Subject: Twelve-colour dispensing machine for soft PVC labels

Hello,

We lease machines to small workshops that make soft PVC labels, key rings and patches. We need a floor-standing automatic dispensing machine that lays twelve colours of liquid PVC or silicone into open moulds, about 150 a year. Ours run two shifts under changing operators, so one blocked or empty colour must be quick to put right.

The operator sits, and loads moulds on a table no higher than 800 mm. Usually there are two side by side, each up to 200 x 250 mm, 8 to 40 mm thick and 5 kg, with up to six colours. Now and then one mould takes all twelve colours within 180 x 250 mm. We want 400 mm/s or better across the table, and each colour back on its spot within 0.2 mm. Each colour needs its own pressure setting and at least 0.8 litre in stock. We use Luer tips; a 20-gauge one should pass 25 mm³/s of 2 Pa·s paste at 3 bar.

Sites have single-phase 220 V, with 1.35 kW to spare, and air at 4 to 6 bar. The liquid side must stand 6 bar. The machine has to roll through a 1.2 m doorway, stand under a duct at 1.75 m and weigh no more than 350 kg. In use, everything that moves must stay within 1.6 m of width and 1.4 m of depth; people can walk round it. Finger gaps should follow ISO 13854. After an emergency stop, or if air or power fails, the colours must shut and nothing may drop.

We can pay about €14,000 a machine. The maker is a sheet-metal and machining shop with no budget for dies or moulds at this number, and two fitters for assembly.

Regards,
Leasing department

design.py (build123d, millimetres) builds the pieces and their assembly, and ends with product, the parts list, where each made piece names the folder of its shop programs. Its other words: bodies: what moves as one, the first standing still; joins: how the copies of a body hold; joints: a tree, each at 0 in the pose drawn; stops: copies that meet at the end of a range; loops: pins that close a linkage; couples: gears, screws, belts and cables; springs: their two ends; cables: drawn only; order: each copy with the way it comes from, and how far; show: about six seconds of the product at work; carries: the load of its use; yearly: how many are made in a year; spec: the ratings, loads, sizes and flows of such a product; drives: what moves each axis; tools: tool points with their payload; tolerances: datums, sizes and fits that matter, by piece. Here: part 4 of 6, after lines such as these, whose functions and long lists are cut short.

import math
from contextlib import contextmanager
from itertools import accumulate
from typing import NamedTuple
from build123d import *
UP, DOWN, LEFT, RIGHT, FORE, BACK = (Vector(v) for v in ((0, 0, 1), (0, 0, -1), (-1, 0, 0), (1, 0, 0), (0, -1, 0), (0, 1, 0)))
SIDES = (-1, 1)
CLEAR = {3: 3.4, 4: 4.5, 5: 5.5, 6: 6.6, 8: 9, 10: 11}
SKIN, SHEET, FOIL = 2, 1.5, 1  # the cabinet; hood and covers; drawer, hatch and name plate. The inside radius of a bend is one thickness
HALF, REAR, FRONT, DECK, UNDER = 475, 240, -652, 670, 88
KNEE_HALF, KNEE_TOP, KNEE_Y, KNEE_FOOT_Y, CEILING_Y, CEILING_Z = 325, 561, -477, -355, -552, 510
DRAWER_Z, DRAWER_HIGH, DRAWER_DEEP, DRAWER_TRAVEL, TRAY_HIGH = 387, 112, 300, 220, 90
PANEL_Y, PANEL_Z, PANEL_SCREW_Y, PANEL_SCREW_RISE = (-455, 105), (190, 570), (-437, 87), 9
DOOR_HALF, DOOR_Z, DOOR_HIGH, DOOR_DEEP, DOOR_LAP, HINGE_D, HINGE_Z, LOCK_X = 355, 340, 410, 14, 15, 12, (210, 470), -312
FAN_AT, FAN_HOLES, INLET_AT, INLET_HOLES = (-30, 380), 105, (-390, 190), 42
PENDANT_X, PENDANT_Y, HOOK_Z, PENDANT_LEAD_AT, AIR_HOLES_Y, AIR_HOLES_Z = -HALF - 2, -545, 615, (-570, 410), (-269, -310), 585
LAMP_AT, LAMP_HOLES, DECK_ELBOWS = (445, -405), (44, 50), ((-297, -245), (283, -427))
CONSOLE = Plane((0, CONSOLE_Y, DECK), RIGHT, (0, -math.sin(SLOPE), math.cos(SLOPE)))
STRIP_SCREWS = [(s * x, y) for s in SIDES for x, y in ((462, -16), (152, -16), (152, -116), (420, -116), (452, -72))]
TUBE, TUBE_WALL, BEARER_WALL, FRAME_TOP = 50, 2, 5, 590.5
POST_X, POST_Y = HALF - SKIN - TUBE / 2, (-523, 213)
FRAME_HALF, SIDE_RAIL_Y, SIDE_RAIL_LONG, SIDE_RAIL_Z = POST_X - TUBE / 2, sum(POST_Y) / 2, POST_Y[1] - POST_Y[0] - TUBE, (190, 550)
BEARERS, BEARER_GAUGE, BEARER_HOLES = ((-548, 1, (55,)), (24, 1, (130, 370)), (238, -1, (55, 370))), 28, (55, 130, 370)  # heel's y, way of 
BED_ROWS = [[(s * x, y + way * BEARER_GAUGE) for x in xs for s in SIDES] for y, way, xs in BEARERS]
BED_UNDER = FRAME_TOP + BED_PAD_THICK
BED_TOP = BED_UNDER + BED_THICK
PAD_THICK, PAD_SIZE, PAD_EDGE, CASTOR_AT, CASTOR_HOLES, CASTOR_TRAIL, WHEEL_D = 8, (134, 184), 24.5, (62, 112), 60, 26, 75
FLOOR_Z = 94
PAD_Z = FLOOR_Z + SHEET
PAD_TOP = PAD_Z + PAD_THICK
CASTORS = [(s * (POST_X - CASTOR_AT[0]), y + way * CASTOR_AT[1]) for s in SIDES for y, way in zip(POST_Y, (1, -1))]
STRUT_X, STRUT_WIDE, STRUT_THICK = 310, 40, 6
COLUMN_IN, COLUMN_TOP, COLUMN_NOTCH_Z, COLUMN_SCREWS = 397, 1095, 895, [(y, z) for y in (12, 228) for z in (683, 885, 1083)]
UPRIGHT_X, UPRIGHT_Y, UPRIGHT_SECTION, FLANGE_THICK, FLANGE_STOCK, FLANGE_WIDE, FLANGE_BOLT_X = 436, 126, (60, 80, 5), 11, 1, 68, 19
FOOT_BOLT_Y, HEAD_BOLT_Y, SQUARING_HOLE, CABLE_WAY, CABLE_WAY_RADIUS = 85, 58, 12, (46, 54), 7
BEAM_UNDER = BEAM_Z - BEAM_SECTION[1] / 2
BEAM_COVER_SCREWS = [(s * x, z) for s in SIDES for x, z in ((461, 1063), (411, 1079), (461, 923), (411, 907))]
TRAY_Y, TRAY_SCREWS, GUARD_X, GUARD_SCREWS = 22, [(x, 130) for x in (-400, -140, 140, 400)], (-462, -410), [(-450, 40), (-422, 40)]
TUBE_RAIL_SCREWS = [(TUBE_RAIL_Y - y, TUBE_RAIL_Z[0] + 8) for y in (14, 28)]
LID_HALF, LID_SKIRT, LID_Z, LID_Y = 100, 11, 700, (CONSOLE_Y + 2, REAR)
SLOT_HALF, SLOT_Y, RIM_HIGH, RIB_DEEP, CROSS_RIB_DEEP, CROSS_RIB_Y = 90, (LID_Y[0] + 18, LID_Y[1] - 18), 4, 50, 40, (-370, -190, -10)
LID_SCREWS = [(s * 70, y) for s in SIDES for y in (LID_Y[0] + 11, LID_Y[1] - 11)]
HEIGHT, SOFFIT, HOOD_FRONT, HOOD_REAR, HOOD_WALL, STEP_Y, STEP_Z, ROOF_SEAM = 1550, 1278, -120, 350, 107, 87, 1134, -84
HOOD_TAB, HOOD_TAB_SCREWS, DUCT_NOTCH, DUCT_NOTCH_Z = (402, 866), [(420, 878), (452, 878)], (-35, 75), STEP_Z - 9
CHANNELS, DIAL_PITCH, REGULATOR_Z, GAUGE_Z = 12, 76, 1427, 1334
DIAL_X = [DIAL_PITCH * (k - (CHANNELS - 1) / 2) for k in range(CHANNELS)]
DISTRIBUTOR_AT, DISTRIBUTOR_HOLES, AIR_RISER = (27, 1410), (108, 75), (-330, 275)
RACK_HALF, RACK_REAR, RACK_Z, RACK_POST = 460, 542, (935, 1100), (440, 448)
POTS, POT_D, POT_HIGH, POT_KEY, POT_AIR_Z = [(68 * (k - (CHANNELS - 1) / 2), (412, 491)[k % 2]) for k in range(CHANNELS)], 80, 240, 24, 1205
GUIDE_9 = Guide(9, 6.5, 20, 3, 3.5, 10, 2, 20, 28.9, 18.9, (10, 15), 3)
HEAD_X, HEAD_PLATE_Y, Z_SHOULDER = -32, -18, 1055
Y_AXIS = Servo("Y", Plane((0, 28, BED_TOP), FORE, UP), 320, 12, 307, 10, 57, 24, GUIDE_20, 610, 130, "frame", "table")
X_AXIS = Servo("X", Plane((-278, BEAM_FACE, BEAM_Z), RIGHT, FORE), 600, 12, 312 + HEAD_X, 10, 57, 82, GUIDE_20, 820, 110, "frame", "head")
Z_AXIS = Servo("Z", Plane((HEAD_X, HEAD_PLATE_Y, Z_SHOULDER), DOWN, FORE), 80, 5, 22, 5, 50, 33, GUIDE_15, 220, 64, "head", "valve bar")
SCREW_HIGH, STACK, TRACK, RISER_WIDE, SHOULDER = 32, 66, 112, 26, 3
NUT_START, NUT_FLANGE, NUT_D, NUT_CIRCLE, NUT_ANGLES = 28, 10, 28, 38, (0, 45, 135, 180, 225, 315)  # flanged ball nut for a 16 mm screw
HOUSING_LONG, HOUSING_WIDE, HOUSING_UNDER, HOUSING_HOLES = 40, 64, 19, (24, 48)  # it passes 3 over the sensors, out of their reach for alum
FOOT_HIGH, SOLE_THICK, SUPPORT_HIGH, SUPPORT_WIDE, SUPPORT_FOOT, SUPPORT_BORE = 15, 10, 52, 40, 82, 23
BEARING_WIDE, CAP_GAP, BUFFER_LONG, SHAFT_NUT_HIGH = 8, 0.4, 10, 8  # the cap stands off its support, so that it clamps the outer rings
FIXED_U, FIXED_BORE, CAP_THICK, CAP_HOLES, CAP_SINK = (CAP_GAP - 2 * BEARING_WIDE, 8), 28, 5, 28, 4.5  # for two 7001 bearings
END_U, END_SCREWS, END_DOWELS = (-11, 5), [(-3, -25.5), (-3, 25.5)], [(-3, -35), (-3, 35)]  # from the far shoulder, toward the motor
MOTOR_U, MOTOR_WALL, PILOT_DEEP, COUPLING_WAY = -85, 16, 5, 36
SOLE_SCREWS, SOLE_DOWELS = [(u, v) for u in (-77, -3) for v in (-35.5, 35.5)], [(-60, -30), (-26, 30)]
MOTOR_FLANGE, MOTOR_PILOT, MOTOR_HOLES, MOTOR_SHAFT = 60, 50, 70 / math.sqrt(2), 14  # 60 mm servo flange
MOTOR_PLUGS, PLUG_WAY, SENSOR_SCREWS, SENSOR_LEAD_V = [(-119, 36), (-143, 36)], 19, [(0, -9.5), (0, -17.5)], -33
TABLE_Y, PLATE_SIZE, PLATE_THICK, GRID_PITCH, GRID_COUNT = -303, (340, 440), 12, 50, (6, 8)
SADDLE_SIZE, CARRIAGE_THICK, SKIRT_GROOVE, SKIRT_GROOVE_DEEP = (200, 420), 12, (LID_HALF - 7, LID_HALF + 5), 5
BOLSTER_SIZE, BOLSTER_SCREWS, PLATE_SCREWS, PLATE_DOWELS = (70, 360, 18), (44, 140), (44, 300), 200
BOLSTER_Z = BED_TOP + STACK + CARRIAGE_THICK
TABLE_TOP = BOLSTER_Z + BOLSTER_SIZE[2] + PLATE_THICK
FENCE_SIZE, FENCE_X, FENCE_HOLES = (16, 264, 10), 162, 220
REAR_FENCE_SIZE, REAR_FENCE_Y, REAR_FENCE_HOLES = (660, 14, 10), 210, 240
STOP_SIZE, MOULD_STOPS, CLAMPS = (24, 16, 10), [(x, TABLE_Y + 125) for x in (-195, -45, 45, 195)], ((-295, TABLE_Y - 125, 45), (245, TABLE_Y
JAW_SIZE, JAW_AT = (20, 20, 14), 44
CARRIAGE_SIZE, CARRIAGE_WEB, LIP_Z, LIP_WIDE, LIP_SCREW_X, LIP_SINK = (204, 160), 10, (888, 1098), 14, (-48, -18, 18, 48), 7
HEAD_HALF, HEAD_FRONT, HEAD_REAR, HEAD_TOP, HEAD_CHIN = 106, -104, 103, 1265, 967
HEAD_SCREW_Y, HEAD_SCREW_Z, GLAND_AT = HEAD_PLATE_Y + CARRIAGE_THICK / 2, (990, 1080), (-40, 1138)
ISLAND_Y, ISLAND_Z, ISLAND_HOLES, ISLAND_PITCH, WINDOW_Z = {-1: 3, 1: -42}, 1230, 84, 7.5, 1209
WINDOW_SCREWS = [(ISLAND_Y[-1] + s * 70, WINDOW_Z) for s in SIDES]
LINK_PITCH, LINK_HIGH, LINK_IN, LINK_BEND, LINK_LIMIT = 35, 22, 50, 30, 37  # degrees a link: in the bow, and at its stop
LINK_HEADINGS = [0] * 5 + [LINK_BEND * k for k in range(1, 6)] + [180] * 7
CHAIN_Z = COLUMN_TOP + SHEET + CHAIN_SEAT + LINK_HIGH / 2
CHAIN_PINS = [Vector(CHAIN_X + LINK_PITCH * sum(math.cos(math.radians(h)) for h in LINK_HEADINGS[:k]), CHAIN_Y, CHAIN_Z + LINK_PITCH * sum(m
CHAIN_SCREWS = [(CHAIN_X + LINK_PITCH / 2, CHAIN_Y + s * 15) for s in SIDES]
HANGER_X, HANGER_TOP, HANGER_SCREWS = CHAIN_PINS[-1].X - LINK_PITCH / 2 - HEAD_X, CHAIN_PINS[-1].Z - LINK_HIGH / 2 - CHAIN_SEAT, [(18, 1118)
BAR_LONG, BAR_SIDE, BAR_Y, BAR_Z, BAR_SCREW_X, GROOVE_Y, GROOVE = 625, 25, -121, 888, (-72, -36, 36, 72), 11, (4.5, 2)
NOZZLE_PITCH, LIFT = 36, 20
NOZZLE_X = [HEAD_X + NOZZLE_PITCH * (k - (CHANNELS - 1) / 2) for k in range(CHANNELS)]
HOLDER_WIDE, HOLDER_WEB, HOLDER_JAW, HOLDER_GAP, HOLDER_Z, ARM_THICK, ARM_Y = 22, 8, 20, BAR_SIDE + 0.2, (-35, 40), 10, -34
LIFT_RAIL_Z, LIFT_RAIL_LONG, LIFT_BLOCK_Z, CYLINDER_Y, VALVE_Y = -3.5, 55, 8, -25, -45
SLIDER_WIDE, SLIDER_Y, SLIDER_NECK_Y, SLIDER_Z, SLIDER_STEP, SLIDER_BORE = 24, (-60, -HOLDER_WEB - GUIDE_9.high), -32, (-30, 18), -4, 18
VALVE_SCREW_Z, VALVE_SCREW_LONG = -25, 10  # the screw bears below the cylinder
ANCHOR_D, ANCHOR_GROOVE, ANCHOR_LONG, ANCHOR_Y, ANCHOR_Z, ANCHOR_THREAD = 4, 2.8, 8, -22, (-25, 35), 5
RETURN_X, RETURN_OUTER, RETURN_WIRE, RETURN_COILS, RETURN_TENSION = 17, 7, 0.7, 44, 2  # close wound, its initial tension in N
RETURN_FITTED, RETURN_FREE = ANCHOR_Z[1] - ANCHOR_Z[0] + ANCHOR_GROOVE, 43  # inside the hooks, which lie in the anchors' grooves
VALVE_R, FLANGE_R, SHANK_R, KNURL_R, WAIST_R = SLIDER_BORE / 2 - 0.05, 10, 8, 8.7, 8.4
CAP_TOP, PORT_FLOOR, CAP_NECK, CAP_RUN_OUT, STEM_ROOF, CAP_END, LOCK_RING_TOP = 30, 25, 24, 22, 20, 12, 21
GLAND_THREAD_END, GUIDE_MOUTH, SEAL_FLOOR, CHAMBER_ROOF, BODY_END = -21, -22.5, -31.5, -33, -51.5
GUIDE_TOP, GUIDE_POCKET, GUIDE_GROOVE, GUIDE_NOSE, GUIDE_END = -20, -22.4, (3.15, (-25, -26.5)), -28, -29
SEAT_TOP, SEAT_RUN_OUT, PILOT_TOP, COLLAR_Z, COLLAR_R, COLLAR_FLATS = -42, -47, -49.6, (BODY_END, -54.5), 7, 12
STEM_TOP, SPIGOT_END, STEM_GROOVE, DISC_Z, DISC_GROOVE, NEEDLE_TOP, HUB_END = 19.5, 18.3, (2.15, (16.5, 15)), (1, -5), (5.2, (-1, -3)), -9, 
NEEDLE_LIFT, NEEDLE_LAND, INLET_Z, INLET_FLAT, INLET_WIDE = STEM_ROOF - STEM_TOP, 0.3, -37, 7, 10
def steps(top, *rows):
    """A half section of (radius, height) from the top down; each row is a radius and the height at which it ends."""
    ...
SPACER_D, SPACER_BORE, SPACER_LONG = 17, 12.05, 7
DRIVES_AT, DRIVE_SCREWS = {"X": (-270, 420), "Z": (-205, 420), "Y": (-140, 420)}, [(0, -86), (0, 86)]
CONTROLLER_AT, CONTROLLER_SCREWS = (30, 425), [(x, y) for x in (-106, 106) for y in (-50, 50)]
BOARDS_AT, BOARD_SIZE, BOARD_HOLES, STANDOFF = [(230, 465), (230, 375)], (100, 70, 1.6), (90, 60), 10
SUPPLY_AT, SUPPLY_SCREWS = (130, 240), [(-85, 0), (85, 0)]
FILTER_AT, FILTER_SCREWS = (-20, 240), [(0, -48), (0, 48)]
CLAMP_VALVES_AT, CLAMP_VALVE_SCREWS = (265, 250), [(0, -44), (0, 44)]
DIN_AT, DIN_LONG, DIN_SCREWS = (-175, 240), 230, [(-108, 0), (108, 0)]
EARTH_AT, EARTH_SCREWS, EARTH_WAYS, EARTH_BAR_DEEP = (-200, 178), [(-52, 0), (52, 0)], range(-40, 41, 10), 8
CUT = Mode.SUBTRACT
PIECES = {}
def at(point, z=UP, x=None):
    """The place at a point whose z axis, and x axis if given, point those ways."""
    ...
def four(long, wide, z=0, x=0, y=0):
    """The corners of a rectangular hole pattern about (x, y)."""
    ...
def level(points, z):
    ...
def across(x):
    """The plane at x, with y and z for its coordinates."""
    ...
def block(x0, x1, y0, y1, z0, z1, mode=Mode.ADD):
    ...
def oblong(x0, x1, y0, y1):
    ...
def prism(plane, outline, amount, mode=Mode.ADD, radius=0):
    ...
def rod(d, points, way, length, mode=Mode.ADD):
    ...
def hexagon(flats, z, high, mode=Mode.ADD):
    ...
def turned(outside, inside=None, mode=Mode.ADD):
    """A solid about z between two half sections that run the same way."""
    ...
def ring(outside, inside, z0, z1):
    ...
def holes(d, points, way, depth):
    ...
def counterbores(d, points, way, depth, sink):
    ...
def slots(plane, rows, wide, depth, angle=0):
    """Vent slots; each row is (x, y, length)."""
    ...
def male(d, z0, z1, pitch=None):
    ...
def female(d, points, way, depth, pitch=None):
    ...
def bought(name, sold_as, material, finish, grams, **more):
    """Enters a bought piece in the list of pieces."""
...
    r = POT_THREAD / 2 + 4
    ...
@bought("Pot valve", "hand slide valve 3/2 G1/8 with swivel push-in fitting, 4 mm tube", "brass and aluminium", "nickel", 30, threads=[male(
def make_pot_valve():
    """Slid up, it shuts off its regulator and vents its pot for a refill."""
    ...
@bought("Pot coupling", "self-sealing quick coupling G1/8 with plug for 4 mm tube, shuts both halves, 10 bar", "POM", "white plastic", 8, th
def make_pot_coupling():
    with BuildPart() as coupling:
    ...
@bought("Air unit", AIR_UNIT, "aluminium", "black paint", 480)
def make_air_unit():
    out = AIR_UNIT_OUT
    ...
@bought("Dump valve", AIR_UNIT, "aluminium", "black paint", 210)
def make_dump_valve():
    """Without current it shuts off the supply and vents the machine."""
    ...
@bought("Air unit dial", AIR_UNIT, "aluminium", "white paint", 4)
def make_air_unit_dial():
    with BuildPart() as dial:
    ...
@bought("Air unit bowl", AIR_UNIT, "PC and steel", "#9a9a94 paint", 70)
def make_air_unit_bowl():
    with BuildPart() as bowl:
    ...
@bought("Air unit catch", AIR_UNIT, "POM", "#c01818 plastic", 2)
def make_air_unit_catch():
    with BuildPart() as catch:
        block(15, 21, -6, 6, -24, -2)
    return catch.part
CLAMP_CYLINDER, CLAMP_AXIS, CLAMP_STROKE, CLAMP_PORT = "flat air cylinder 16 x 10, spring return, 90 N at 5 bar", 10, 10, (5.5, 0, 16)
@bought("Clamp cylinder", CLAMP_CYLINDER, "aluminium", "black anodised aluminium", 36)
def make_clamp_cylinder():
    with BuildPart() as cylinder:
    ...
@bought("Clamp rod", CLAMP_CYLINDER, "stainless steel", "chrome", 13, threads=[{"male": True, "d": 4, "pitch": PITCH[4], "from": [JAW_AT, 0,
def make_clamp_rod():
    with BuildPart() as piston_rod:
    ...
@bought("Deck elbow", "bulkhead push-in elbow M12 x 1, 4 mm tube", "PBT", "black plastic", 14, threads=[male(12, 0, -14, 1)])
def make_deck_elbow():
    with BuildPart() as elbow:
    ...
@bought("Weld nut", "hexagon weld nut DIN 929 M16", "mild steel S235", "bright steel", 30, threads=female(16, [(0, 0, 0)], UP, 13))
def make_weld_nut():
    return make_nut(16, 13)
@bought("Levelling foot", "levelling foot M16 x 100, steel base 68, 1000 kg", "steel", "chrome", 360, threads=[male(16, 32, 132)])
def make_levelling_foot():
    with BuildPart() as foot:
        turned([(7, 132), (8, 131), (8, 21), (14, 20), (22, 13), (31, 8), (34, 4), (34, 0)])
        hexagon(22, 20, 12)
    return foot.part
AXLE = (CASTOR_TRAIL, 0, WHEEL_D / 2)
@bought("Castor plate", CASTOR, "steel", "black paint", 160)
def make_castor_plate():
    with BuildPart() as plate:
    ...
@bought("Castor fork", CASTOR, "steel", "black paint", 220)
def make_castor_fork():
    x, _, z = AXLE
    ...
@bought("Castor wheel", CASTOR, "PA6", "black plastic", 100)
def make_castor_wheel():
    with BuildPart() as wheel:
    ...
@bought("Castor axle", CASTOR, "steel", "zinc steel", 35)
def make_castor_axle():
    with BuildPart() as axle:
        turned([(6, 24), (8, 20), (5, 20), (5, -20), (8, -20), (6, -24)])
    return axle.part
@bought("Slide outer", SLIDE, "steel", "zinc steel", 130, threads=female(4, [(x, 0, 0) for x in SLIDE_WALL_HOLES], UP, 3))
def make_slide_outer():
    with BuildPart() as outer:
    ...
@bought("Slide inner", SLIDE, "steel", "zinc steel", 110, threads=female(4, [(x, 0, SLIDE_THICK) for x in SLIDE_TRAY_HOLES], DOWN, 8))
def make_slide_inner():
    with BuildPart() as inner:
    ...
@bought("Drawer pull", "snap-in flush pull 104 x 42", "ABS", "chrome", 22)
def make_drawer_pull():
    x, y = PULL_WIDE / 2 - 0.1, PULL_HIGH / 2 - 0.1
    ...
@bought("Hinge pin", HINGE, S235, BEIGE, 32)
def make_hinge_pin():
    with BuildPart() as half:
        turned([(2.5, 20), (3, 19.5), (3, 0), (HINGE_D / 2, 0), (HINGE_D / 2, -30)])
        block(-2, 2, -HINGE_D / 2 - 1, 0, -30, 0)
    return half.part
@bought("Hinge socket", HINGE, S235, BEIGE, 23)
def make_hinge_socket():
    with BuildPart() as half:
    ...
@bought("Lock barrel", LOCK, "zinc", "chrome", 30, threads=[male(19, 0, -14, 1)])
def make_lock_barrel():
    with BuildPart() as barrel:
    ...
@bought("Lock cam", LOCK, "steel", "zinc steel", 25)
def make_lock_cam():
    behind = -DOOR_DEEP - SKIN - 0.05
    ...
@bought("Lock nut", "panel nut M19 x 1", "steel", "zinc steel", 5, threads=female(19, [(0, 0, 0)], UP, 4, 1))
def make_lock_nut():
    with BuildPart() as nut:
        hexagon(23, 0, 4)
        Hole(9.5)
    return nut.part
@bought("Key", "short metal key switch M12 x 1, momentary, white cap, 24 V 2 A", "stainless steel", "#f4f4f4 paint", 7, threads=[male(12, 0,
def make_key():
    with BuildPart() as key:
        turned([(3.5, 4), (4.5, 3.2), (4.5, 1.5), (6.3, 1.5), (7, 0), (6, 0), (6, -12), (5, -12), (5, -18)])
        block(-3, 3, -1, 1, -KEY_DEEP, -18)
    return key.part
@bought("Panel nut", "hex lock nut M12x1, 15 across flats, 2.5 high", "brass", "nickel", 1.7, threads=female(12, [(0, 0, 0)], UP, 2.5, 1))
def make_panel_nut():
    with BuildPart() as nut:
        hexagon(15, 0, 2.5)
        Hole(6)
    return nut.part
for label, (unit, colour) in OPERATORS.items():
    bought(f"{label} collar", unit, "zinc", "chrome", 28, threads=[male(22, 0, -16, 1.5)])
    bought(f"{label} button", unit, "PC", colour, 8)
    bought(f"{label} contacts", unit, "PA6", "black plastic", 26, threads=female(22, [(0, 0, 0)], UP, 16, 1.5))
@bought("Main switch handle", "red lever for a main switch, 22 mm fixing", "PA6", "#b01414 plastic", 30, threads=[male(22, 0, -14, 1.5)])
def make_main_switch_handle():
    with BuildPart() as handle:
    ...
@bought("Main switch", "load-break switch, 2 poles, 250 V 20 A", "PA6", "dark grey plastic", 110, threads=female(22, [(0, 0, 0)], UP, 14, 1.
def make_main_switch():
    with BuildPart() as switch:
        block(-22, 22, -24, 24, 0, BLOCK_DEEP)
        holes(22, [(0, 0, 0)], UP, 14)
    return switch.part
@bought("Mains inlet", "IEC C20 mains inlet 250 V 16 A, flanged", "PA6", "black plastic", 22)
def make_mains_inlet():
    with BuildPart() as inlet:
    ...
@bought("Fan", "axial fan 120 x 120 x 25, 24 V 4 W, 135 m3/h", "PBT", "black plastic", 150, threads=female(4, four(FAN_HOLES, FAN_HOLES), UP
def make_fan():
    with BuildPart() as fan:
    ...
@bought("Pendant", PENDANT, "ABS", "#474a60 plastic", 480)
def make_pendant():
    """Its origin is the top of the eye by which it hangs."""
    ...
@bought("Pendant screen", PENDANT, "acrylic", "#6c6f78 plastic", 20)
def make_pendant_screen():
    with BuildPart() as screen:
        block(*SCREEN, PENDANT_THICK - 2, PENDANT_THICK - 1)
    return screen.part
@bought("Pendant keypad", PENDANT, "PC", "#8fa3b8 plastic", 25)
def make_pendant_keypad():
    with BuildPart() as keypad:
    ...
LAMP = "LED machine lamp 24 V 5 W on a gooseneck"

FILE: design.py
NECK = [(0, 48), (17, 113), (41, 199), (55, 291), (36, 364), (-13, 399), (-72, 410), (-143, 395), (-213, 354)]
BEAM_WAY = Vector(-0.66, 0, -0.75).normalized()
LAMP_HEAD = Vector(NECK[-1][0], 0, NECK[-1][1])


@bought("Lamp", LAMP, "steel and aluminium", "black plastic", 620)
def make_lamp():
    with BuildPart() as lamp:
        prism(Plane.XY, oblong(-29, 29, -32, 32), 12, radius=4)
        prism(across(-16), [(-30, 10), (30, 10), (24, 52), (-24, 52)], 32)
        fillet(lamp.edges().filter_by(Axis.X).group_by(Axis.Z)[-1], 16)
        with BuildLine() as neck:
            Spline(*[(x, 0, z) for x, z in NECK], tangents=(UP, BEAM_WAY))
        with BuildSketch(Plane.XY.offset(NECK[0][1])):
            Circle(8.5)
        sweep(path=neck.line)
        rod(22, [LAMP_HEAD - BEAM_WAY * 3], BEAM_WAY, 26)
        rod(48, [LAMP_HEAD + BEAM_WAY * 22], BEAM_WAY, 56)
        counterbores(4, four(*LAMP_HOLES, 12), DOWN, 12, 6)
    return lamp.part


@bought("Lamp bezel", LAMP, "aluminium", "chrome", 40)
def make_lamp_bezel():
    with BuildPart() as bezel:
        turned([(8, 6), (22, 19), (24, 19), (25, 18), (25, 0)])
    return bezel.part


@bought("Lamp collar", LAMP, "aluminium", "chrome", 20)
def make_lamp_collar():
    with BuildPart() as collar:
        turned([(24.5, 10), (24.5, 3), (21.5, 0)], steps(10, (11, 0)))
    return collar.part


@bought("Lamp button", LAMP, "PA6", "#d8202a plastic", 1)
def make_lamp_button():
    with BuildPart() as button:
        turned([(3, 4), (4, 3), (4, 0)])
    return button.part


def module(long, wide, high, screws, sockets):
    """A case on a 2 mm base with screw ears; each socket is (x, y, width, height) on its face."""
    block(-long / 2, long / 2, -wide / 2, wide / 2, 0, high)
    for x, y in screws:
        block(min(x - 6, 0), max(x + 6, 0), min(y - 6, 0), max(y + 6, 0), 0, 2)
    for x, y, w, h in sockets:
        block(x - w / 2, x + w / 2, y - h / 2, y + h / 2, high, high + SOCKET_HIGH)
    if screws:
        holes(CLEAR[4], level(screws, 0), UP, 2)


SOCKET_HIGH, DRIVE_DEEP, CONTROLLER_DEEP, SUPPLY_DEEP, FILTER_DEEP, DIN_DEEP = 10, 125, 35, 30, 40, 70
CONTROLLER_ROW, CONTROLLER_COLUMN, SUPPLY_COLUMN, TERMINAL_ROW, SOLENOID_AT = 52, 75, 72, 30, (11, 24)
DRIVE_SOCKETS = {"control": 60, "safe off": 30, "encoder": 0, "motor": -30, "mains": -60}


@bought("Servo drive", "AC servo drive 220 V 400 W, 2.8 A, 8.4 A peak, two-channel safe torque off, brake signal", "aluminium and PC", "dark grey plastic", 900)
def make_servo_drive():
    with BuildPart() as drive:
        module(44, 156, DRIVE_DEEP, DRIVE_SCREWS, [(0, y, 16, 24) for y in DRIVE_SOCKETS.values()])
        for z in range(12, 90, 10):
            block(12, 22, -78, 78, z, z + 6, CUT)
    return drive.part


@bought("Controller", "three-axis dispensing controller 24 V 10 W, 48 inputs, 32 PNP outputs with a supply terminal of their own", "steel", "black paint", 900)
def make_controller():
    with BuildPart() as controller:
        module(196, 130, CONTROLLER_DEEP, CONTROLLER_SCREWS, [row for s in SIDES for row in ((0, s * CONTROLLER_ROW, 170, 12), (s * CONTROLLER_COLUMN, 0, 18, 66))])
    return controller.part


@bought("Power supply", "switching power supply with mounting ears, 220 V to 24 V, 150 W, 6.5 A", "aluminium", "aluminium", 480)
def make_power_supply():
    with BuildPart() as supply:
        module(159, 97, SUPPLY_DEEP, SUPPLY_SCREWS, [(SUPPLY_COLUMN, 0, 13, 80)])
        slots(Plane.XY.offset(SUPPLY_DEEP), [(-10, y, 110) for y in range(-36, 37, 9)], 4, -1)
    return supply.part


@bought("Mains filter", "mains noise filter 250 V 10 A", "steel", "zinc steel", 240)
def make_mains_filter():
    with BuildPart() as mains_filter:
        module(50, 80, FILTER_DEEP, FILTER_SCREWS, [(0, s * TERMINAL_ROW, 40, 12) for s in SIDES])
    return mains_filter.part


@bought("Clamp valves", "solenoid valve manifold, two 3/2 valves 24 V 2.5 W", "aluminium", "aluminium", 260)
def make_clamp_valves():
    with BuildPart() as valves:
        module(44, 72, FILTER_DEEP, CLAMP_VALVE_SCREWS, [(i * SOLENOID_AT[0], j * SOLENOID_AT[1], 16, 16) for i in SIDES for j in SIDES])
    return valves.part


@bought("DIN rail", "top-hat rail EN 60715, 35 x 7.5, 230 long", "steel", "zinc steel", 75)
def make_din_rail():
    half = [(13.5, 0), (13.5, 6.5), (17.5, 6.5), (17.5, 7.5), (12.5, 7.5), (12.5, 1)]
    with BuildPart() as rail:
        prism(across(-DIN_LONG / 2), half + [(-y, z) for y, z in half[::-1]], DIN_LONG)
        holes(CLEAR[4], level(DIN_SCREWS, 0), UP, 1)
    return rail.part


@bought("Breaker", "circuit breaker C10, 2 poles, 230 V 10 A, rail clip", "PA6", "white plastic", 220)
@bought("Contactor", "contactor 12 A, 3 poles, 24 V coil, mirror contact, rail clip", "PA6", "dark grey plastic", 340)
@bought("Terminals", "distribution terminal block 32 A, L N PE, rail clip", "PA6", "#9a9a94 plastic", 130)
@bought("Safety relay", "emergency stop relay 24 V 2 W, two channels, monitored reset, 2 instant and 3 delayed contacts 6 A, rail clip", "PA6", "#f0c814 plastic", 190)
@bought("DC terminals", "distribution terminal block 24 V 10 A, two poles of six ways, rail clip", "PA6", "#2a5fb0 plastic", 50)
@bought("Brake relay", "interface relay, 24 V 20 mA coil, contact 8 A with varistor, rail clip", "PA6", "white plastic", 60)
def make_rail_device(wide):
    with BuildPart() as device:
        module(wide, 80, DIN_DEEP, [], [(0, s * TERMINAL_ROW, wide, 14) for s in SIDES] + [(0, 0, wide - 10, 16)])
        block(-wide, wide, -40, 40, 0, 4, CUT)
        block(-wide, wide, -16.5, 16.5, 0, 6.5, CUT)
        block(-wide, wide, -17.5, 17.5, 6.5, 7.5, CUT)
    return device.part


@bought("Earth bar", "earth bar, nine screw terminals for 2.5 mm2", "brass", "brass", 70)
def make_earth_bar():
    half = EARTH_SCREWS[1][0] + 6
    with BuildPart() as bar:
        block(-half, half, -4.5, 4.5, 0, EARTH_BAR_DEEP)
        rod(5.5, [(x, 4.5, EARTH_BAR_DEEP / 2) for x in EARTH_WAYS], BACK, 3)
        holes(3.5, [(x, 0, EARTH_BAR_DEEP) for x in EARTH_WAYS], DOWN, EARTH_BAR_DEEP - 1)
        holes(CLEAR[4], level(EARTH_SCREWS, 0), UP, EARTH_BAR_DEEP)
    return bar.part


@bought("Standoff", "hexagon standoff M3 x 10, male and female", "brass", "brass", 2, threads=[male(3, 0, -5), *female(3, [(0, 0, STANDOFF)], DOWN, 7)])
def make_standoff():
    with BuildPart() as standoff:
        turned(shank(3, 5))
        hexagon(5.5, 0, STANDOFF)
        holes(3, [(0, 0, STANDOFF)], DOWN, 7)
    return standoff.part


@bought("Earth lug", "ring terminal M4 for the earth wire", "copper", "tin", 1)
def make_earth_lug():
    with BuildPart() as lug:
        ring(9, 4.3, 0, 1)
        block(3.5, 18, -2.5, 2.5, 0, 1)
        block(9, 18, -2.5, 2.5, 0, 5)
    return lug.part


@bought("Lock washer", "toothed lock washer M4, DIN 6797 A", "spring steel", "zinc steel", 0.1)
def make_lock_washer():
    with BuildPart() as washer:
        ring(8, 4.3, 0, 0.5)
        with PolarLocations(4, 8):
            Box(1.6, 1, 2, mode=CUT)
    return washer.part


# ---------------------------------------------------------------- assembly plan
# Each call below places copies, gives them their body and their joins, and is a step of the order of assembly.
# Screws and nuts of the bed, the bridge, the axes and all that rides on them are set with medium thread locker

PLACES, BODIES, JOINS, ORDER = {}, {"frame": []}, [], []
JOINTS, STOPS, COUPLES, DRIVES, SPRINGS, CABLES = [], [], [], [], [], []
BENCHES = [ORDER]
HOME, HEAD = Location(), Pos(HEAD_X, 0, 0)

def copy_of(name, place, body):
    if name not in PIECES:
        kind, _, size = name.rpartition(" ")
        PIECES[name] = {"bought": f"{STANDARDS[kind]} {size}", **({"finish": "zinc steel"} if kind == "Button screw" else {})}
    PLACES.setdefault(name, []).append(place)
    BODIES.setdefault(body, []).append(f"{name}-{len(PLACES[name])}")
    return BODIES[body][-1]


def step(copies, moves):
    """The moves lead from the copies' place outward."""
    if not BENCHES[-1]:
        way = {}
    elif isinstance(moves, dict):
        way = moves
    elif isinstance(moves, Vector):
        way = {"from": list(moves.normalized()), "travel": round(moves.length)}
    else:
        way = {"path": [list(move) for move in moves]}
    BENCHES[-1].append({"put": copies, **way})


def fit(name, place, moves=UP * 100, body="frame", **joins):
    """One copy in one step; weld=[...], press=[...] and so on name what it is joined to."""
    copy = copy_of(name, place, body)
    step([copy], moves)
    JOINS.extend([copy, other, kind] for kind, others in joins.items() for other in others)
    return copy


def fit_unit(parts, moves):
    """The parts (name, place, body) of one bought unit, together."""
    copies = [copy_of(*part) for part in parts]
    step(copies, moves)
    return copies


def fasten(name, points, way, body="frame", frame=HOME, press=None, then=()):
    """Screws, nuts or dowels at points of a frame; each comes in along its axis, from that way, and the further moves lead out of the machine."""
    places = [frame * at(point, way) for point in points]
    copies = [copy_of(name, place, body) for place in places]
    out = Plane(places[0]).z_dir * (int(name.rpartition("x")[2]) + 4 if "screw" in name or "bolt" in name else 24)
    step(copies, [out, *then] if then else out)
    JOINS.extend([copy, press, "press"] for copy in copies if press)
    return copies


@contextmanager
def bench(name, moves):
    """What is fitted within is built aside, and then goes in as one."""
    BENCHES.append([])
    yield
    steps = BENCHES.pop()
    first = not BENCHES[-1]
    BENCHES[-1].append({"group": name, "steps": steps})
    step([f"@{name}"], {} if first else moves)


def fit_sheet(name, place, moves, nuts, body="frame", then=(), **joins):
    """A sheet whose self-clinching nuts are pressed in on the bench; each row of nuts is (thread, points, the way they face)."""
    with bench(f"{name.lower()} {len(PLACES.get(name, ())) + 1} with nuts", moves):
        sheet = fit(name, place, body=body, **joins)
        for d, points, way in nuts:
            fasten(f"Clinch nut M{d}", points, way, body, place, press=sheet, then=then)
    return sheet


def fit_grommets(name, points, way, sheet):
    JOINS.extend([grommet, sheet, "snap"] for grommet in fasten(name, points, way))


def weld_stud(place, sheet, body="frame", then=()):
    fit("Weld stud", place, [Plane(place).z_dir * 20, *then], body, weld=[sheet])


def fit_on_stud(place, stack, body="frame", then=()):
    """What the nut clamps on a stud, which is kept bare of paint: rows of (name, thickness)."""
    z = STUD_FLANGE
    for name, thick in (*stack, ("Nut M4", 0)):
        fit(name, place * Pos(0, 0, z), [Plane(place).z_dir * 20, *then], body)
        z += thick


THROUGH_DOOR, THROUGH_PANEL = [RIGHT * 120, BACK * 100], [BACK * 120, LEFT * 200]
EARTHING = (("Earth lug", 1), ("Lock washer", 0.5))
EARTH_STUDS = {"cabinet": at((-390, REAR - SKIN, 260), FORE, RIGHT), "door": at((300, REAR + DOOR_DEEP - SHEET, 200), FORE, LEFT),
               "left panel": at((SKIN - HALF, 40, 260), RIGHT, BACK), "right panel": at((HALF - SKIN, 40, 260), LEFT, BACK),
               "hood": at((-60, HOOD_WALL + SHEET, 1255), BACK, RIGHT), "tray": at((62, 140, COLUMN_TOP + SHEET), UP, LEFT), "head": HEAD * at((-HEAD_HALF, 77, 1170), RIGHT, UP)}
LEAD_CLIP = at((-KNEE_HALF - SKIN, -490, 460), LEFT, BACK)


def spot(place, point=(0, 0, 0)):
    return (place * Pos(*point)).position


def joint(name, kind, on, moves, point, axis, **more):
    JOINTS.append({"name": name, "type": kind, "on": on, "moves": moves, "at": list(point), "axis": list(axis), **more})


def air_slide(name, on, point, axis, stroke, by, ends, newtons, speed):
    """A piston that air drives out and a spring returns; ends are the pairs that meet."""
    joint(name, "slide", on, name, point, axis, range=[0, stroke])
    STOPS.extend({"joint": name, "at": value, "between": pair} for value, pair in zip((0, stroke), ends))
    DRIVES.append({"joint": name, "by": by, "rated": newtons, "peak": round(1.2 * newtons), "speed": speed})


def fit_rail(axis, side, lift):
    """A riser on its dowels, and the rail against the riser's shoulder."""
    frame, guide, seat = axis.plane.location, axis.guide, STACK - axis.guide.high
    u, v = carriage_u(axis, axis.stroke / 2), side * TRACK / 2
    fit(f"{axis.name} riser", frame * at((u, v, 0), UP, RIGHT * side), lift, axis.base)
    fit(f"{axis.name} rail", frame * Pos(u, v, seat), lift, axis.base)
    fasten(f"Cap screw M{guide.screw}x55", [(u + du, v, seat + guide.rail_high - guide.sink) for du in rail_holes(guide, axis.rail_long)], UP, axis.base, frame)


def fit_axis(axis, base, lift, block_way):
    """Rails and drive go onto the dowels that they were reamed for; the blocks run on from one end."""
    frame, guide = axis.plane.location, axis.guide
    fasten("Dowel 6x20", along_rails(axis, riser_dowels(axis), -8) + level(SOLE_DOWELS + far_end(axis, END_DOWELS), -10), UP, axis.base, frame, press=base)
    fit_rail(axis, -1, lift)
    fit_drive(axis, lift)
    fit_rail(axis, 1, lift)
    for point in four(axis.block_gap, TRACK, STACK - guide.high, carriage_u(axis, axis.pose))[::-1]:
        run_off = point[0] - carriage_u(axis, axis.stroke / 2) + (axis.rail_long + guide.long) / 2 + 1
        fit(f"{axis.name} guide block", frame * Pos(*point), [axis.plane.x_dir * -run_off, block_way], axis.moves)


def fit_drive(axis, moves):
    """Ball screw, bearings and motor are built into their housing on the bench, and go onto the base as one."""
    frame, ahead, base, spindle = axis.plane.location, axis.plane.x_dir, axis.base, f"{axis.name.lower()} screw"
    motor_name, watts = ("Z servo", 200) if axis is Z_AXIS else ("Servo", 400)

    def on_screw(u):
        return frame * at((u, 0, SCREW_HIGH), RIGHT, BACK)

    nut_place, pair = on_screw(NUT_START + axis.pose), -2 * BEARING_WIDE
    with bench(f"{axis.name} drive", moves):
        screw, nut = fit_unit([(f"{axis.name} ball screw", on_screw(0), spindle), (f"{axis.name} ball nut", nut_place, axis.moves)], UP)
        fit("Nut housing", nut_place, ahead * axis.thread, axis.moves)
        fasten("Cap screw M5x20", nut_screws(-NUT_FLANGE), DOWN, axis.moves, nut_place)
        with bench(f"{axis.name} housing", ahead * -80):
            housing = fit("Drive housing", frame, body=base)
            buffers = [fit("Buffer", on_screw(FIXED_U[1]), ahead * 20, base, press=[housing])]
            for u in (-BEARING_WIDE, pair):
                fit_unit([("Thrust bearing inner", on_screw(u), spindle), ("Thrust bearing outer", on_screw(u), base)], ahead * -90)
            fit("Bearing cap", on_screw(pair - CAP_THICK), [ahead * -10, axis.plane.z_dir * 60], base)
            fasten("Cap screw M4x25", round_screw(FIXED_U[1] - CAP_SINK, CAP_HOLES), RIGHT, base, frame)
        fit("Bearing spacer", on_screw(pair - SPACER_LONG), ahead * -80, spindle)
        fit("Shaft nut", on_screw(pair - SPACER_LONG - SHAFT_NUT_HIGH), ahead * -70, spindle)
        coupling = fit("Coupling", on_screw(-72), ahead * -60, spindle, clamp=[screw])
        tail = MOTOR_U - STATOR_LONG[watts]
        brake = [("Z servo brake", on_screw(tail), base)] if axis is Z_AXIS else []
        stator, rotor, *_ = fit_unit([(f"{motor_name} motor", on_screw(MOTOR_U), base), (f"{motor_name} rotor", on_screw(MOTOR_U), spindle), *brake,
                                      (f"{motor_name} encoder", on_screw(tail - BRAKE_LONG * len(brake)), base)], ahead * -50)
        fasten("Cap screw M5x20", round_screw(MOTOR_U - 8, MOTOR_HOLES), LEFT, base, frame)
        JOINS.append([coupling, rotor, "clamp"])
        with bench(f"{axis.name} end support", ahead * 40):
            support = fit("End support", frame * at((axis.thread, 0, 0), UP, LEFT), body=base)
            buffers.append(fit("Buffer", on_screw(axis.thread - END_U[1]) * Rot(180, 0, 0), ahead * -20, base, press=[support]))
        inner, _ = fit_unit([("End bearing inner", on_screw(axis.thread), spindle), ("End bearing outer", on_screw(axis.thread), base)], ahead * 30)
        JOINS.append([inner, screw, "press"])
        fit("Circlip", on_screw(axis.thread + BEARING_WIDE), ahead * 20, spindle)
    fasten("Cap screw M5x20", level(SOLE_SCREWS, SOLE_THICK), UP, base, frame)
    fasten("Cap screw M5x25", level(far_end(axis, END_SCREWS), FOOT_HIGH), UP, base, frame)

    # 1.27 N m on a 10 mm lead and 0.64 N m on a 5 mm lead both give 720 N at 90% efficiency; 3000 rpm give 50 leads a second.
    sign, name = round(sum(ahead)), axis.name.lower()
    ends = [sign * -axis.pose, sign * (axis.stroke - axis.pose)]
    joint(name, "slide", base, axis.moves, spot(carriage_place(axis)), ahead * sign, range=sorted(ends))
    joint(spindle, "hinge", base, spindle, spot(on_screw(-8)), ahead * sign)
    STOPS.extend({"joint": name, "at": end, "between": [nut, buffer]} for end, buffer in zip(ends, buffers))
    COUPLES.append({"follows": spindle, "drive": name, "ratio": -360 / axis.lead, "between": [screw, nut], "unit": True})
    DRIVES.append({"joint": name, "by": [stator, rotor], "rated": 715, "peak": 2140, "speed": 50 * axis.lead, "brake": bool(brake)})


def fit_sensors(axis):
    frame = axis.plane.location
    for u in sensor_u(axis):
        fit("Sensor", frame * Pos(u, 0, 0), axis.plane.z_dir * 120, axis.base)
    fasten("Cap screw M3x12", [(u + du, v, 6.5) for u in sensor_u(axis) for du, v in SENSOR_SCREWS], UP, axis.base, frame)


def carriage_place(axis):
    return axis.plane.location * Pos(carriage_u(axis, axis.pose), 0, STACK)


def fit_carriage(axis, name):
    place = carriage_place(axis)
    carriage = fit(name, place, axis.plane.z_dir * 100, axis.moves)
    fasten(f"Cap screw M{axis.guide.screw}x10", block_screws(axis, block_grip(axis)), UP, axis.moves, place)
    fasten("Cap screw M5x16", four(*HOUSING_HOLES, 5, axis.nut_offset), UP, axis.moves, place)
    return carriage


PADS = [at((s * POST_X, y, PAD_Z + PAD_THICK / 2), UP * (-s * way), LEFT * s) for s in SIDES for y, way in zip(POST_Y, (1, -1))]


def weld_cabinet():
    posts, pads, rails = [], [], []
    for k, s in enumerate(SIDES):
        with bench(f"side frame {k + 1}", RIGHT * 100):
            for y, pad_place in zip(POST_Y, PADS[2 * k:]):
                with bench(f"post {len(posts) + 1}", BACK * 100):
                    pads.append(fit("Foot pad", pad_place))
                    fit("Weld nut", Pos(s * POST_X, y, PAD_TOP), weld=pads[-1:])
                    posts.append(fit("Post", Pos(s * POST_X, y, PAD_TOP), weld=pads[-1:]))
                if y == POST_Y[0]:
                    rails += [fit("Side rail", Pos(s * POST_X, SIDE_RAIL_Y, z), BACK * 100) for z in SIDE_RAIL_Z]
            JOINS.extend([rail, post, "weld"] for rail in rails[-2:] for post in posts[-2:])
        if s < 0:
            ties = [fit("Cross rail", Pos(0, y, z), RIGHT * 100) for y, z in ((-290, SIDE_RAIL_Z[0]), (POST_Y[1], PAD_TOP + TUBE / 2))]
            ties += [fit("Bed bearer", at((0, y, FRAME_TOP), DOWN, LEFT * way)) for y, way, _ in BEARERS]
        JOINS.extend([tie, end, "weld"] for tie, end in zip(ties, (rails[-2], posts[-1], posts[-2], rails[-1], posts[-1])))
    for rail, (s, z) in zip(rails, [(s, z) for s in SIDES for z in SIDE_RAIL_Z]):
        JOINS.extend([nut, rail, "crimp"] for nut in fasten("Rivet nut", [(s * (HALF - SKIN), y, z + PANEL_SCREW_RISE) for y in PANEL_SCREW_Y], RIGHT * s))
    for row, bearer in zip(BED_ROWS, ties[2:]):
        JOINS.extend([pad, bearer, "weld"] for pad in fit_unit([("Bed pad", at((x, y, BED_UNDER), DOWN, RIGHT), "frame") for x, y in row], UP * 30))
    floor = fit("Floor", Pos(0, 0, FLOOR_Z), DOWN * 80, weld=pads)
    for s in SIDES:
        fit("Backplate strut", Pos(s * STRUT_X, BEARERS[1][0], PAD_Z), [FORE * 60, UP * 520], weld=[floor, ties[3]])
    # The skin is stitch welded (MIG) and its seams are ground flush.
    walls = [fit("Knee wall", Pos(x, 0, 0), FORE * 500, weld=[floor]) for x in (-KNEE_HALF - SKIN, KNEE_HALF)]
    lower = fit("Drawer housing", at((0, 0, DRAWER_Z), DOWN, LEFT), FORE * 500, weld=walls)
    fit("Drawer housing", Pos(0, 0, DRAWER_Z), FORE * 500, weld=[*walls, lower])
    fit("Knee slope", HOME, FORE * 320, weld=walls)
    fit("Knee ceiling", HOME, FORE * 200, weld=walls)
    back = fit_sheet("Cabinet back", HOME, BACK * 100, [(3, [(INLET_AT[0], REAR - SKIN, INLET_AT[1] + s * INLET_HOLES / 2) for s in SIDES], FORE)], weld=posts[1::2])
    sides = [fit_sheet("Left side", HOME, LEFT * 100, [(4, [(SKIN - HALF, PENDANT_Y, HOOK_Z)], RIGHT)], weld=posts[:2]), fit("Right side", HOME, RIGHT * 100, weld=posts[2:])]
    nuts = [(4, [CONSOLE.from_local_coords(point) for point in level(STRIP_SCREWS, -SKIN)], -CONSOLE.z_dir), (4, four(*LAMP_HOLES, DECK - SKIN, *LAMP_AT), DOWN)]
    deck = fit_sheet("Deck", HOME, [FORE * 4 + UP * 3, FORE * 120, UP * 620], nuts, weld=[*sides, *walls])
    for s, side in zip(SIDES, sides):
        rib = fit("Deck rib", Pos(s * (SLOT_HALF - SKIN / 2), 0, 0), UP * 130, weld=[deck, *ties[2:4]])
        for y in CROSS_RIB_Y:
            fit("Cross rib", at((0, y, DECK - SKIN), UP, RIGHT * s), BACK * (REAR + 20 - y), weld=[deck, rib, side])
    fit("Back strip", HOME, BACK * 50, weld=[deck, *sides])
    for s, name in zip(SIDES, ("Left column", "Right column")):
        nuts = [(4, [(s * (HALF - SHEET - SKIN), y, z) for y, z in COLUMN_SCREWS], LEFT * s), (4, [(x, SKIN, z) for x, z in BEAM_COVER_SCREWS if s * x > 0], BACK),
                (4, [(s * (COLUMN_IN + SKIN), y, z) for y, z in TUBE_RAIL_SCREWS], RIGHT * s), (6, [(s * x, REAR - SKIN, z) for x, z in HOOD_TAB_SCREWS], FORE)]
        fit_sheet(name, HOME, UP * 100, nuts, then=[UP * 450], weld=[deck])
    for y, way in zip(LID_Y, (RIGHT, LEFT)):
        fit_sheet("Lid end", at((0, y, DECK), UP, way), UP * 100, [(4, [(u, v - LID_Y[0], LID_Z - DECK - SKIN) for u, v in LID_SCREWS if v < 0], DOWN)], weld=[deck])
    weld_stud(EARTH_STUDS["cabinet"], back, then=THROUGH_DOOR)
    weld_stud(LEAD_CLIP, walls[0], then=THROUGH_PANEL)
    for z in HINGE_Z:
        fit("Hinge pin", Pos(*HINGE_AT, z), BACK * 50, weld=[back])


HINGE_AT = (DOOR_HALF + HINGE_D / 2 + 1, REAR + HINGE_D / 2 + 1)


def fit_bed():
    """The ground bed slides into the welded and coated cabinet from the rear, and is screwed to its pads from below."""
    fit("Bed", Pos(0, 0, BED_TOP), BACK * 820)
    for row, (_, way, _) in zip(BED_ROWS, BEARERS):
        for s in SIDES:
            fasten("Cap screw M10x25", [(x, y, FRAME_TOP - BEARER_WALL) for x, y in row if s * x > 0], DOWN, then=[BACK * (80 * way), DOWN * 60 + LEFT * (60 * s), BACK * 750])
    fit_grommets("Blind grommet", level(BED_ROWS[0], CEILING_Z), DOWN, "Knee ceiling-1")


def fit_feet():
    for k, (pad, (x, y), swivel) in enumerate(zip(PADS, CASTORS, (180, 180, 180, 0)), 1):
        post, castor = spot(pad), Pos(x, y, 0) * Rot(0, 0, swivel)
        with bench(f"foot {k}", DOWN * 60):
            fit("Levelling foot", Pos(post.X, post.Y, 0))
            fit("Thin nut M16", Pos(post.X, post.Y, FLOOR_Z - 8))
        fork, wheel, axle = f"castor {k}", f"castor wheel {k}", castor * at(AXLE, BACK)
        fit_unit([("Castor plate", castor, "frame"), ("Castor fork", castor, fork), ("Castor axle", axle, fork), ("Castor wheel", axle, wheel)], DOWN * 50)
        joint(fork, "hinge", "frame", fork, (x, y, FLOOR_Z - 10), UP)
        joint(wheel, "hinge", fork, wheel, spot(axle), BACK)
        fasten("Hex bolt M8x12", four(CASTOR_HOLES, CASTOR_HOLES, FLOOR_Z - 3), DOWN, frame=castor)


def fit_table():
    fit_sensors(Y_AXIS)
    fit_axis(Y_AXIS, "Bed-1", UP * 120, UP * 100)
    fit_carriage(Y_AXIS, "Saddle")
    fit("Y lid", Pos(0, 0, LID_Z))
    fasten("Button screw M4x8", level(LID_SCREWS, LID_Z + SKIN), UP)
    for s in SIDES:
        station = Pos(s * PLATE_SIZE[0] / 2, TABLE_Y, 0)
        bolster = fit("Bolster", station * Pos(0, 0, BOLSTER_Z), body="table")
        fasten("Cap screw M6x20", four(*BOLSTER_SCREWS, BOLSTER_Z + BOLSTER_SIZE[2] - 7), UP, "table", station)
        fasten("Dowel 6x20", flange_dowels(PLATE_DOWELS / 2, TABLE_TOP - 23), UP, "table", station, press=bolster)
        fit("Mould plate", station * Pos(0, 0, TABLE_TOP - PLATE_THICK), body="table")
        fasten("Cap screw M6x16", four(*PLATE_SCREWS, TABLE_TOP - 7), UP, "table", station)
        fit("Side fence", station * Pos(FENCE_X, 0, TABLE_TOP), body="table")
        fasten("Cap screw M4x12", [(FENCE_X, k * FENCE_HOLES / 2, TABLE_TOP + 5) for k in SIDES], UP, "table", station)
    fit("Rear fence", Pos(0, TABLE_Y + REAR_FENCE_Y, TABLE_TOP), body="table")
    fasten("Cap screw M4x12", [(x, TABLE_Y + REAR_FENCE_Y, TABLE_TOP + 5) for x in REAR_FENCE_X], UP, "table")
    for x, y in MOULD_STOPS:
        fit("Mould stop", Pos(x, y, TABLE_TOP), body="table")
    for k, place in enumerate(CLAMP_PLACES, 1):
        name, way = f"clamp {k}", Plane(place).x_dir
        with bench(f"mould {name}", UP * 50):
            pair = fit_unit([("Clamp cylinder", place, "table"), ("Clamp rod", place, name)], UP)
            fit("Clamp jaw", place * Pos(JAW_AT, 0, CLAMP_AXIS), way * 20, name)
        air_slide(name, "table", spot(place, (30, 0, CLAMP_AXIS)), way, CLAMP_STROKE, pair, (pair, pair), 90, 100)
    fasten("Cap screw M6x16", [(x, y, TABLE_TOP + 5) for x, y, *_ in [*MOULD_STOPS, *CLAMPS]], UP, "table")


CLAMP_PLACES = [Pos(x, y, TABLE_TOP) * Rot(0, 0, turn) for x, y, turn in CLAMPS]
ELBOW_PLACES = [at((x, y, DECK), UP, RIGHT * x) for x, y in DECK_ELBOWS]


def fit_bridge():
    head_z = BEAM_UNDER - 2 * FLANGE_THICK
    for k, s in enumerate(SIDES, 1):
        site = Pos(s * UPRIGHT_X, UPRIGHT_Y, 0)
        fasten("Dowel 6x20", flange_dowels(FOOT_BOLT_Y, BED_TOP - 10), UP, frame=site, press="Bed-1")
        with bench(f"upright {k}", UP * 520):
            foot = fit("Upright foot", site * Pos(0, 0, BED_TOP))
            tube = fit("Upright", site * Pos(0, 0, BED_TOP + FLANGE_THICK), weld=[foot])
            head = fit("Upright head", site * at((0, 0, head_z + FLANGE_THICK), DOWN, RIGHT), weld=[tube])
        fasten("Cap screw M10x25", four(2 * FLANGE_BOLT_X, 2 * FOOT_BOLT_Y, BED_TOP + FLANGE_THICK), UP, frame=site)
    # The beam swings about one dowel, within the play of its screws, until X is square to Y.
    fasten("Dowel 6x20", [(-UPRIGHT_X, UPRIGHT_Y - HEAD_BOLT_Y, head_z + 1)], UP, press="Upright head-1")
    with bench("beam", UP * 220):
        beam = fit("Beam", HOME)
        for s in SIDES:
            fit("Beam foot", Pos(s * UPRIGHT_X, UPRIGHT_Y, BEAM_UNDER - FLANGE_THICK), DOWN * 50, weld=[beam])
    fasten("Cap screw M10x25", [point for s in SIDES for point in four(2 * FLANGE_BOLT_X, 2 * HEAD_BOLT_Y, BEAM_UNDER, s * UPRIGHT_X, UPRIGHT_Y)], UP)
    fit_sensors(X_AXIS)
    fit_axis(X_AXIS, beam, [FORE * 14, UP * 200], LEFT * 100)
    fit_carriage(X_AXIS, "X carriage")
    fit("Beam cover", HOME, FORE * 100)
    fasten("Button screw M4x6", [(x, -SHEET, z) for x, z in BEAM_COVER_SCREWS], FORE)
    fit("Tube rail", HOME, BACK * 160)
    for s in SIDES:
        fasten("Button screw M4x6", [(s * (COLUMN_IN - SHEET), y, z) for y, z in TUBE_RAIL_SCREWS], LEFT * s)
    with bench("chain tray", UP * 100):
        tray = fit_sheet("Chain tray", Pos(0, 0, COLUMN_TOP), UP * 100, [(3, level(GUARD_SCREWS + CHAIN_SCREWS, 0), DOWN)])
        weld_stud(EARTH_STUDS["tray"], tray)
        fit_on_stud(EARTH_STUDS["tray"], EARTHING)
    fit("Window grommet", Pos(0, UPRIGHT_Y, COLUMN_TOP + SHEET), UP * 30, snap=[beam])
    fasten("Button screw M4x8", level(TRAY_SCREWS, COLUMN_TOP + SHEET), UP)
    fit("Tray guard", Pos(0, 0, COLUMN_TOP + SHEET))
    fasten("Button screw M3x6", level(GUARD_SCREWS, COLUMN_TOP + 2 * SHEET), UP)


LINK_BODIES = ["frame"] + [f"chain link {k}" for k in range(1, len(CHAIN_PINS) - 1)] + ["head"]
LINK_PLACES = [Pos(pin) * Rot(0, -heading, 0) for pin, heading in zip(CHAIN_PINS, LINK_HEADINGS)]


def fit_head():
    back = HEAD_PLATE_Y + CARRIAGE_THICK
    fasten("Dowel 6x20", [(0, back + 10, z) for z in LIP_Z], FORE, "head", HEAD, press="X carriage-1")
    with bench("head plate", FORE * 100):
        plate = fit("Head plate", Z_AXIS.plane.location, body="head")
        fit_sheet("Chain hanger", HEAD, BACK * 50, [(3, [(HANGER_X, y, HANGER_TOP - SKIN) for _, y in CHAIN_SCREWS], DOWN)], "head")
        fasten("Cap screw M4x12", [(x, back + SKIN, z) for x, z in HANGER_SCREWS], BACK, "head", HEAD)
    fasten("Cap screw M6x16", [(x, HEAD_PLATE_Y + LIP_SINK, z) for x in LIP_SCREW_X for z in LIP_Z], FORE, "head", HEAD)
    fit_sensors(Z_AXIS)
    fit_axis(Z_AXIS, plate, FORE * 100, FORE * 60)
    fit_carriage(Z_AXIS, "Z slide")
    fit("Valve bar", Pos(HEAD_X, BAR_Y, BAR_Z), FORE * 50, "valve bar")
    fasten("Cap screw M6x25", [(x, BAR_Y + 10, BAR_Z + BAR_SIDE / 2) for x in BAR_SCREW_X], FORE, "valve bar", HEAD)
    names = ["Chain fixed end"] + ["Chain link"] * (len(LINK_PLACES) - 2) + ["Chain moving end"]
    for name, place, body in zip(names, LINK_PLACES, LINK_BODIES):
        fit(name, place, UP * 50 if body == "frame" else {"in_place": "opened"}, body)
    for k, body in enumerate(LINK_BODIES[1:-1], 1):
        bent = LINK_HEADINGS[k] - LINK_HEADINGS[k - 1]
        joint(body, "hinge", LINK_BODIES[k - 1], body, CHAIN_PINS[k], FORE, range=[-bent, LINK_LIMIT - bent], limp=True)
    fasten("Button screw M3x12", level(CHAIN_SCREWS, CHAIN_Z - LINK_HIGH / 2 + 2), UP)
    fasten("Button screw M3x12", [(HANGER_X, y, CHAIN_PINS[-1].Z - LINK_HIGH / 2 + 2) for _, y in CHAIN_SCREWS], UP, "head", HEAD)


def valve_place(x):
    return Pos(x, BAR_Y + VALVE_Y, BAR_Z)


def fit_valve(k, place, lift):
    needle = f"needle {k}"
    with bench(f"valve {k}", DOWN * 90):
        body = fit("Valve body", place, body=lift)
        fit("Needle seal", place * Pos(0, 0, SEAL_FLOOR + 0.05), UP * 60, lift)
        with bench(f"needle guide {k}", UP * 60):
            fit("Needle guide", place, body=lift)
            fit("Guide O-ring", place * Pos(0, 0, sum(GUIDE_GROOVE[1]) / 2), DOWN * 10, lift)
            fit("Needle O-ring", place * Pos(0, 0, (GUIDE_TOP + GUIDE_POCKET) / 2), UP * 10, lift)
        fit("Gland screw", place, UP * 50, lift)
        with bench(f"seat {k}", DOWN * 20):
            seat = fit("Valve seat", place, body=lift)
            fit("Seat O-ring", place * Pos(0, 0, (SEAT_RUN_OUT + PILOT_TOP) / 2), UP * 10, lift)
        with bench(f"piston {k}", UP * 90):
            piston = fit("Valve piston", place, body=needle)
            pin = fit("Valve needle", place, DOWN * 20, needle, press=[piston])
            fit("Piston O-ring", place * Pos(0, 0, sum(DISC_GROOVE[1]) / 2), UP * 30, needle)
            fit("Stem O-ring", place * Pos(0, 0, sum(STEM_GROOVE[1]) / 2), UP * 10, needle)
        spring = fit("Valve spring", place * Pos(0, 0, DISC_Z[0]), UP * 30, lift)
        with bench(f"cap {k}", UP * 20):
            cap = fit("Valve cap", place, body=lift)
            fit("Lock ring", place, DOWN * 12, lift)
        fit("Air fitting", place * Pos(0, 0, CAP_TOP), UP * 10, lift)
        fit("Dispensing tip", place, DOWN * 15, lift, press=[seat])
        fit("Tip nut", place, DOWN * 30, lift)
        fit("Feed fitting", place * at((0, INLET_FLAT, INLET_Z), BACK, RIGHT), BACK * 20, lift)
    # Air works on 97 mm2: 39 N at 4 bar and 48 N at 5, against the spring's 23 N and 8 N of seal friction.
    # The spring shuts with 20 N, against that friction and 4 N from the liquid at 6 bar.
    air_slide(needle, lift, spot(place), UP, NEEDLE_LIFT, [body, piston], ([pin, seat], [piston, cap]), 25, 50)
    SPRINGS.append({"copy": spring, "from": [needle, list(spot(place, (0, 0, DISC_Z[0])))], "to": [lift, list(spot(place, (0, 0, CAP_END)))]})


def fit_nozzles():
    for k, x in enumerate(NOZZLE_X, 1):
        site, lift, bar = Pos(x, BAR_Y, BAR_Z), f"lift {k}", "valve bar"
        top = site * Pos(0, CYLINDER_Y, HOLDER_Z[1])
        with bench(f"nozzle {k}", FORE * 60):
            fit("Holder", site, body=bar)
            fit("Lift rail", site * at((0, -HOLDER_WEB, LIFT_RAIL_Z), FORE, UP), FORE * 40, bar)
            fasten("Cap screw M3x8", [(0, GUIDE_9.sink - GUIDE_9.rail_high - HOLDER_WEB, z) for z in LIFT_RAIL_SCREW_Z], FORE, bar, site)
            fit("Lift guide block", site * at((0, -HOLDER_WEB, LIFT_BLOCK_Z), FORE, UP), DOWN * 70, lift)
            fit("Valve slider", site, FORE * 40, lift)
            fasten("Cap screw M3x12", [(u, SLIDER_NECK_Y + 4.5, z) for u, z in SLIDER_SCREWS], FORE, lift, site)
            fit("Thin nut M4", site * Pos(0, CYLINDER_Y, SLIDER_Z[1]), FORE * 50, lift)
            pair = fit_unit([("Lift cylinder", top, bar), ("Lift rod", top, lift)], UP * 40)
            fit("Throttle fitting", top * Pos(0, 0, CYLINDER_HIGH), UP * 10, bar)
            # The cylinder's spring and the lift spring raise 3.6 N with 11 N at the top and 18 N at the bottom; air at 5 bar gives 39 N against them.
            air_slide(lift, bar, spot(top), DOWN, LIFT, pair, (pair, pair), 20, 200)
            for body, wide, z in zip((lift, bar), (SLIDER_WIDE, HOLDER_WIDE), ANCHOR_Z):
                fasten("Spring anchor", [(wide / 2, ANCHOR_Y, z)], RIGHT, body, site)
            hook = site * Pos(RETURN_X, ANCHOR_Y, ANCHOR_Z[0] - ANCHOR_GROOVE / 2)
            SPRINGS.append({"copy": fit("Lift spring", hook, RIGHT * 20, bar), "from": [lift, list(spot(hook))], "to": [bar, list(spot(hook, (0, 0, RETURN_FITTED)))]})
            fit_valve(k, valve_place(x), lift)
            fasten(f"Cap screw M4x{VALVE_SCREW_LONG}", [(0, VALVE_Y - WAIST_R - VALVE_SCREW_LONG, VALVE_SCREW_Z)], FORE, lift, site)
    # At 0.6 N m a holder's screw, like a valve's, holds its setting against 300 N.
    fasten("Cap screw M4x20", [(x, BAR_Y + GROOVE_Y, BAR_Z + BAR_SIDE - GROOVE[1] + 20) for x in NOZZLE_X], UP, "valve bar")


ISLAND_PLACES = {s: HEAD * at((s * HEAD_HALF, ISLAND_Y[s], ISLAND_Z), LEFT * s, FORE * s) for s in SIDES}


def fit_head_cover():
    with bench("head cover", UP * 380):
        cover = fit("Head cover", HEAD, body="head")
        left = fit_sheet("Left cheek", HEAD * Pos(-HEAD_HALF - SHEET, 0, 0), LEFT * 50, [(3, [(SHEET, y, z) for y, z in WINDOW_SCREWS], RIGHT)], "head", weld=[cover])
        fit("Right cheek", HEAD * Pos(HEAD_HALF, 0, 0), RIGHT * 50, "head", weld=[cover])
        weld_stud(EARTH_STUDS["head"], left, "head", then=[BACK * 60])
        for s in SIDES:
            fit("Valve island", ISLAND_PLACES[s], [LEFT * (14 * s), BACK * 220], "head")
            fasten("Button screw M4x8", [(s * (HEAD_HALF + SHEET), y, z) for y, z in island_screws(s)], RIGHT * s, "head", HEAD)
            fasten("Conduit gland", [(s * (HEAD_HALF + SHEET), *GLAND_AT)], RIGHT * s, "head", HEAD)
            fasten("Gland nut", [(s * HEAD_HALF, *GLAND_AT)], LEFT * s, "head", HEAD)
        fit_on_stud(EARTH_STUDS["head"], EARTHING, "head", then=[BACK * 60])
        fasten("Button screw M3x6", [(-HEAD_HALF - SHEET, y, z) for y, z in WINDOW_SCREWS], LEFT, "head", HEAD)
    for s in SIDES:
        fasten("Button screw M4x8", [(s * (HEAD_HALF + SHEET), HEAD_SCREW_Y, z) for z in HEAD_SCREW_Z], RIGHT * s, "head", HEAD)


REGULATOR_PLACES = [at((x, HOOD_FRONT + SHEET, REGULATOR_Z), FORE, RIGHT) for x in DIAL_X]
GAUGE_PLACES = [at((x, HOOD_FRONT, GAUGE_Z), FORE, RIGHT) for x in DIAL_X]
DISTRIBUTOR_PLACE = at((SHEET - HALF, *DISTRIBUTOR_AT), RIGHT, BACK)
POT_PLACES = [Pos(x, y, RACK_Z[0] + SHEET) for x, y in POTS]
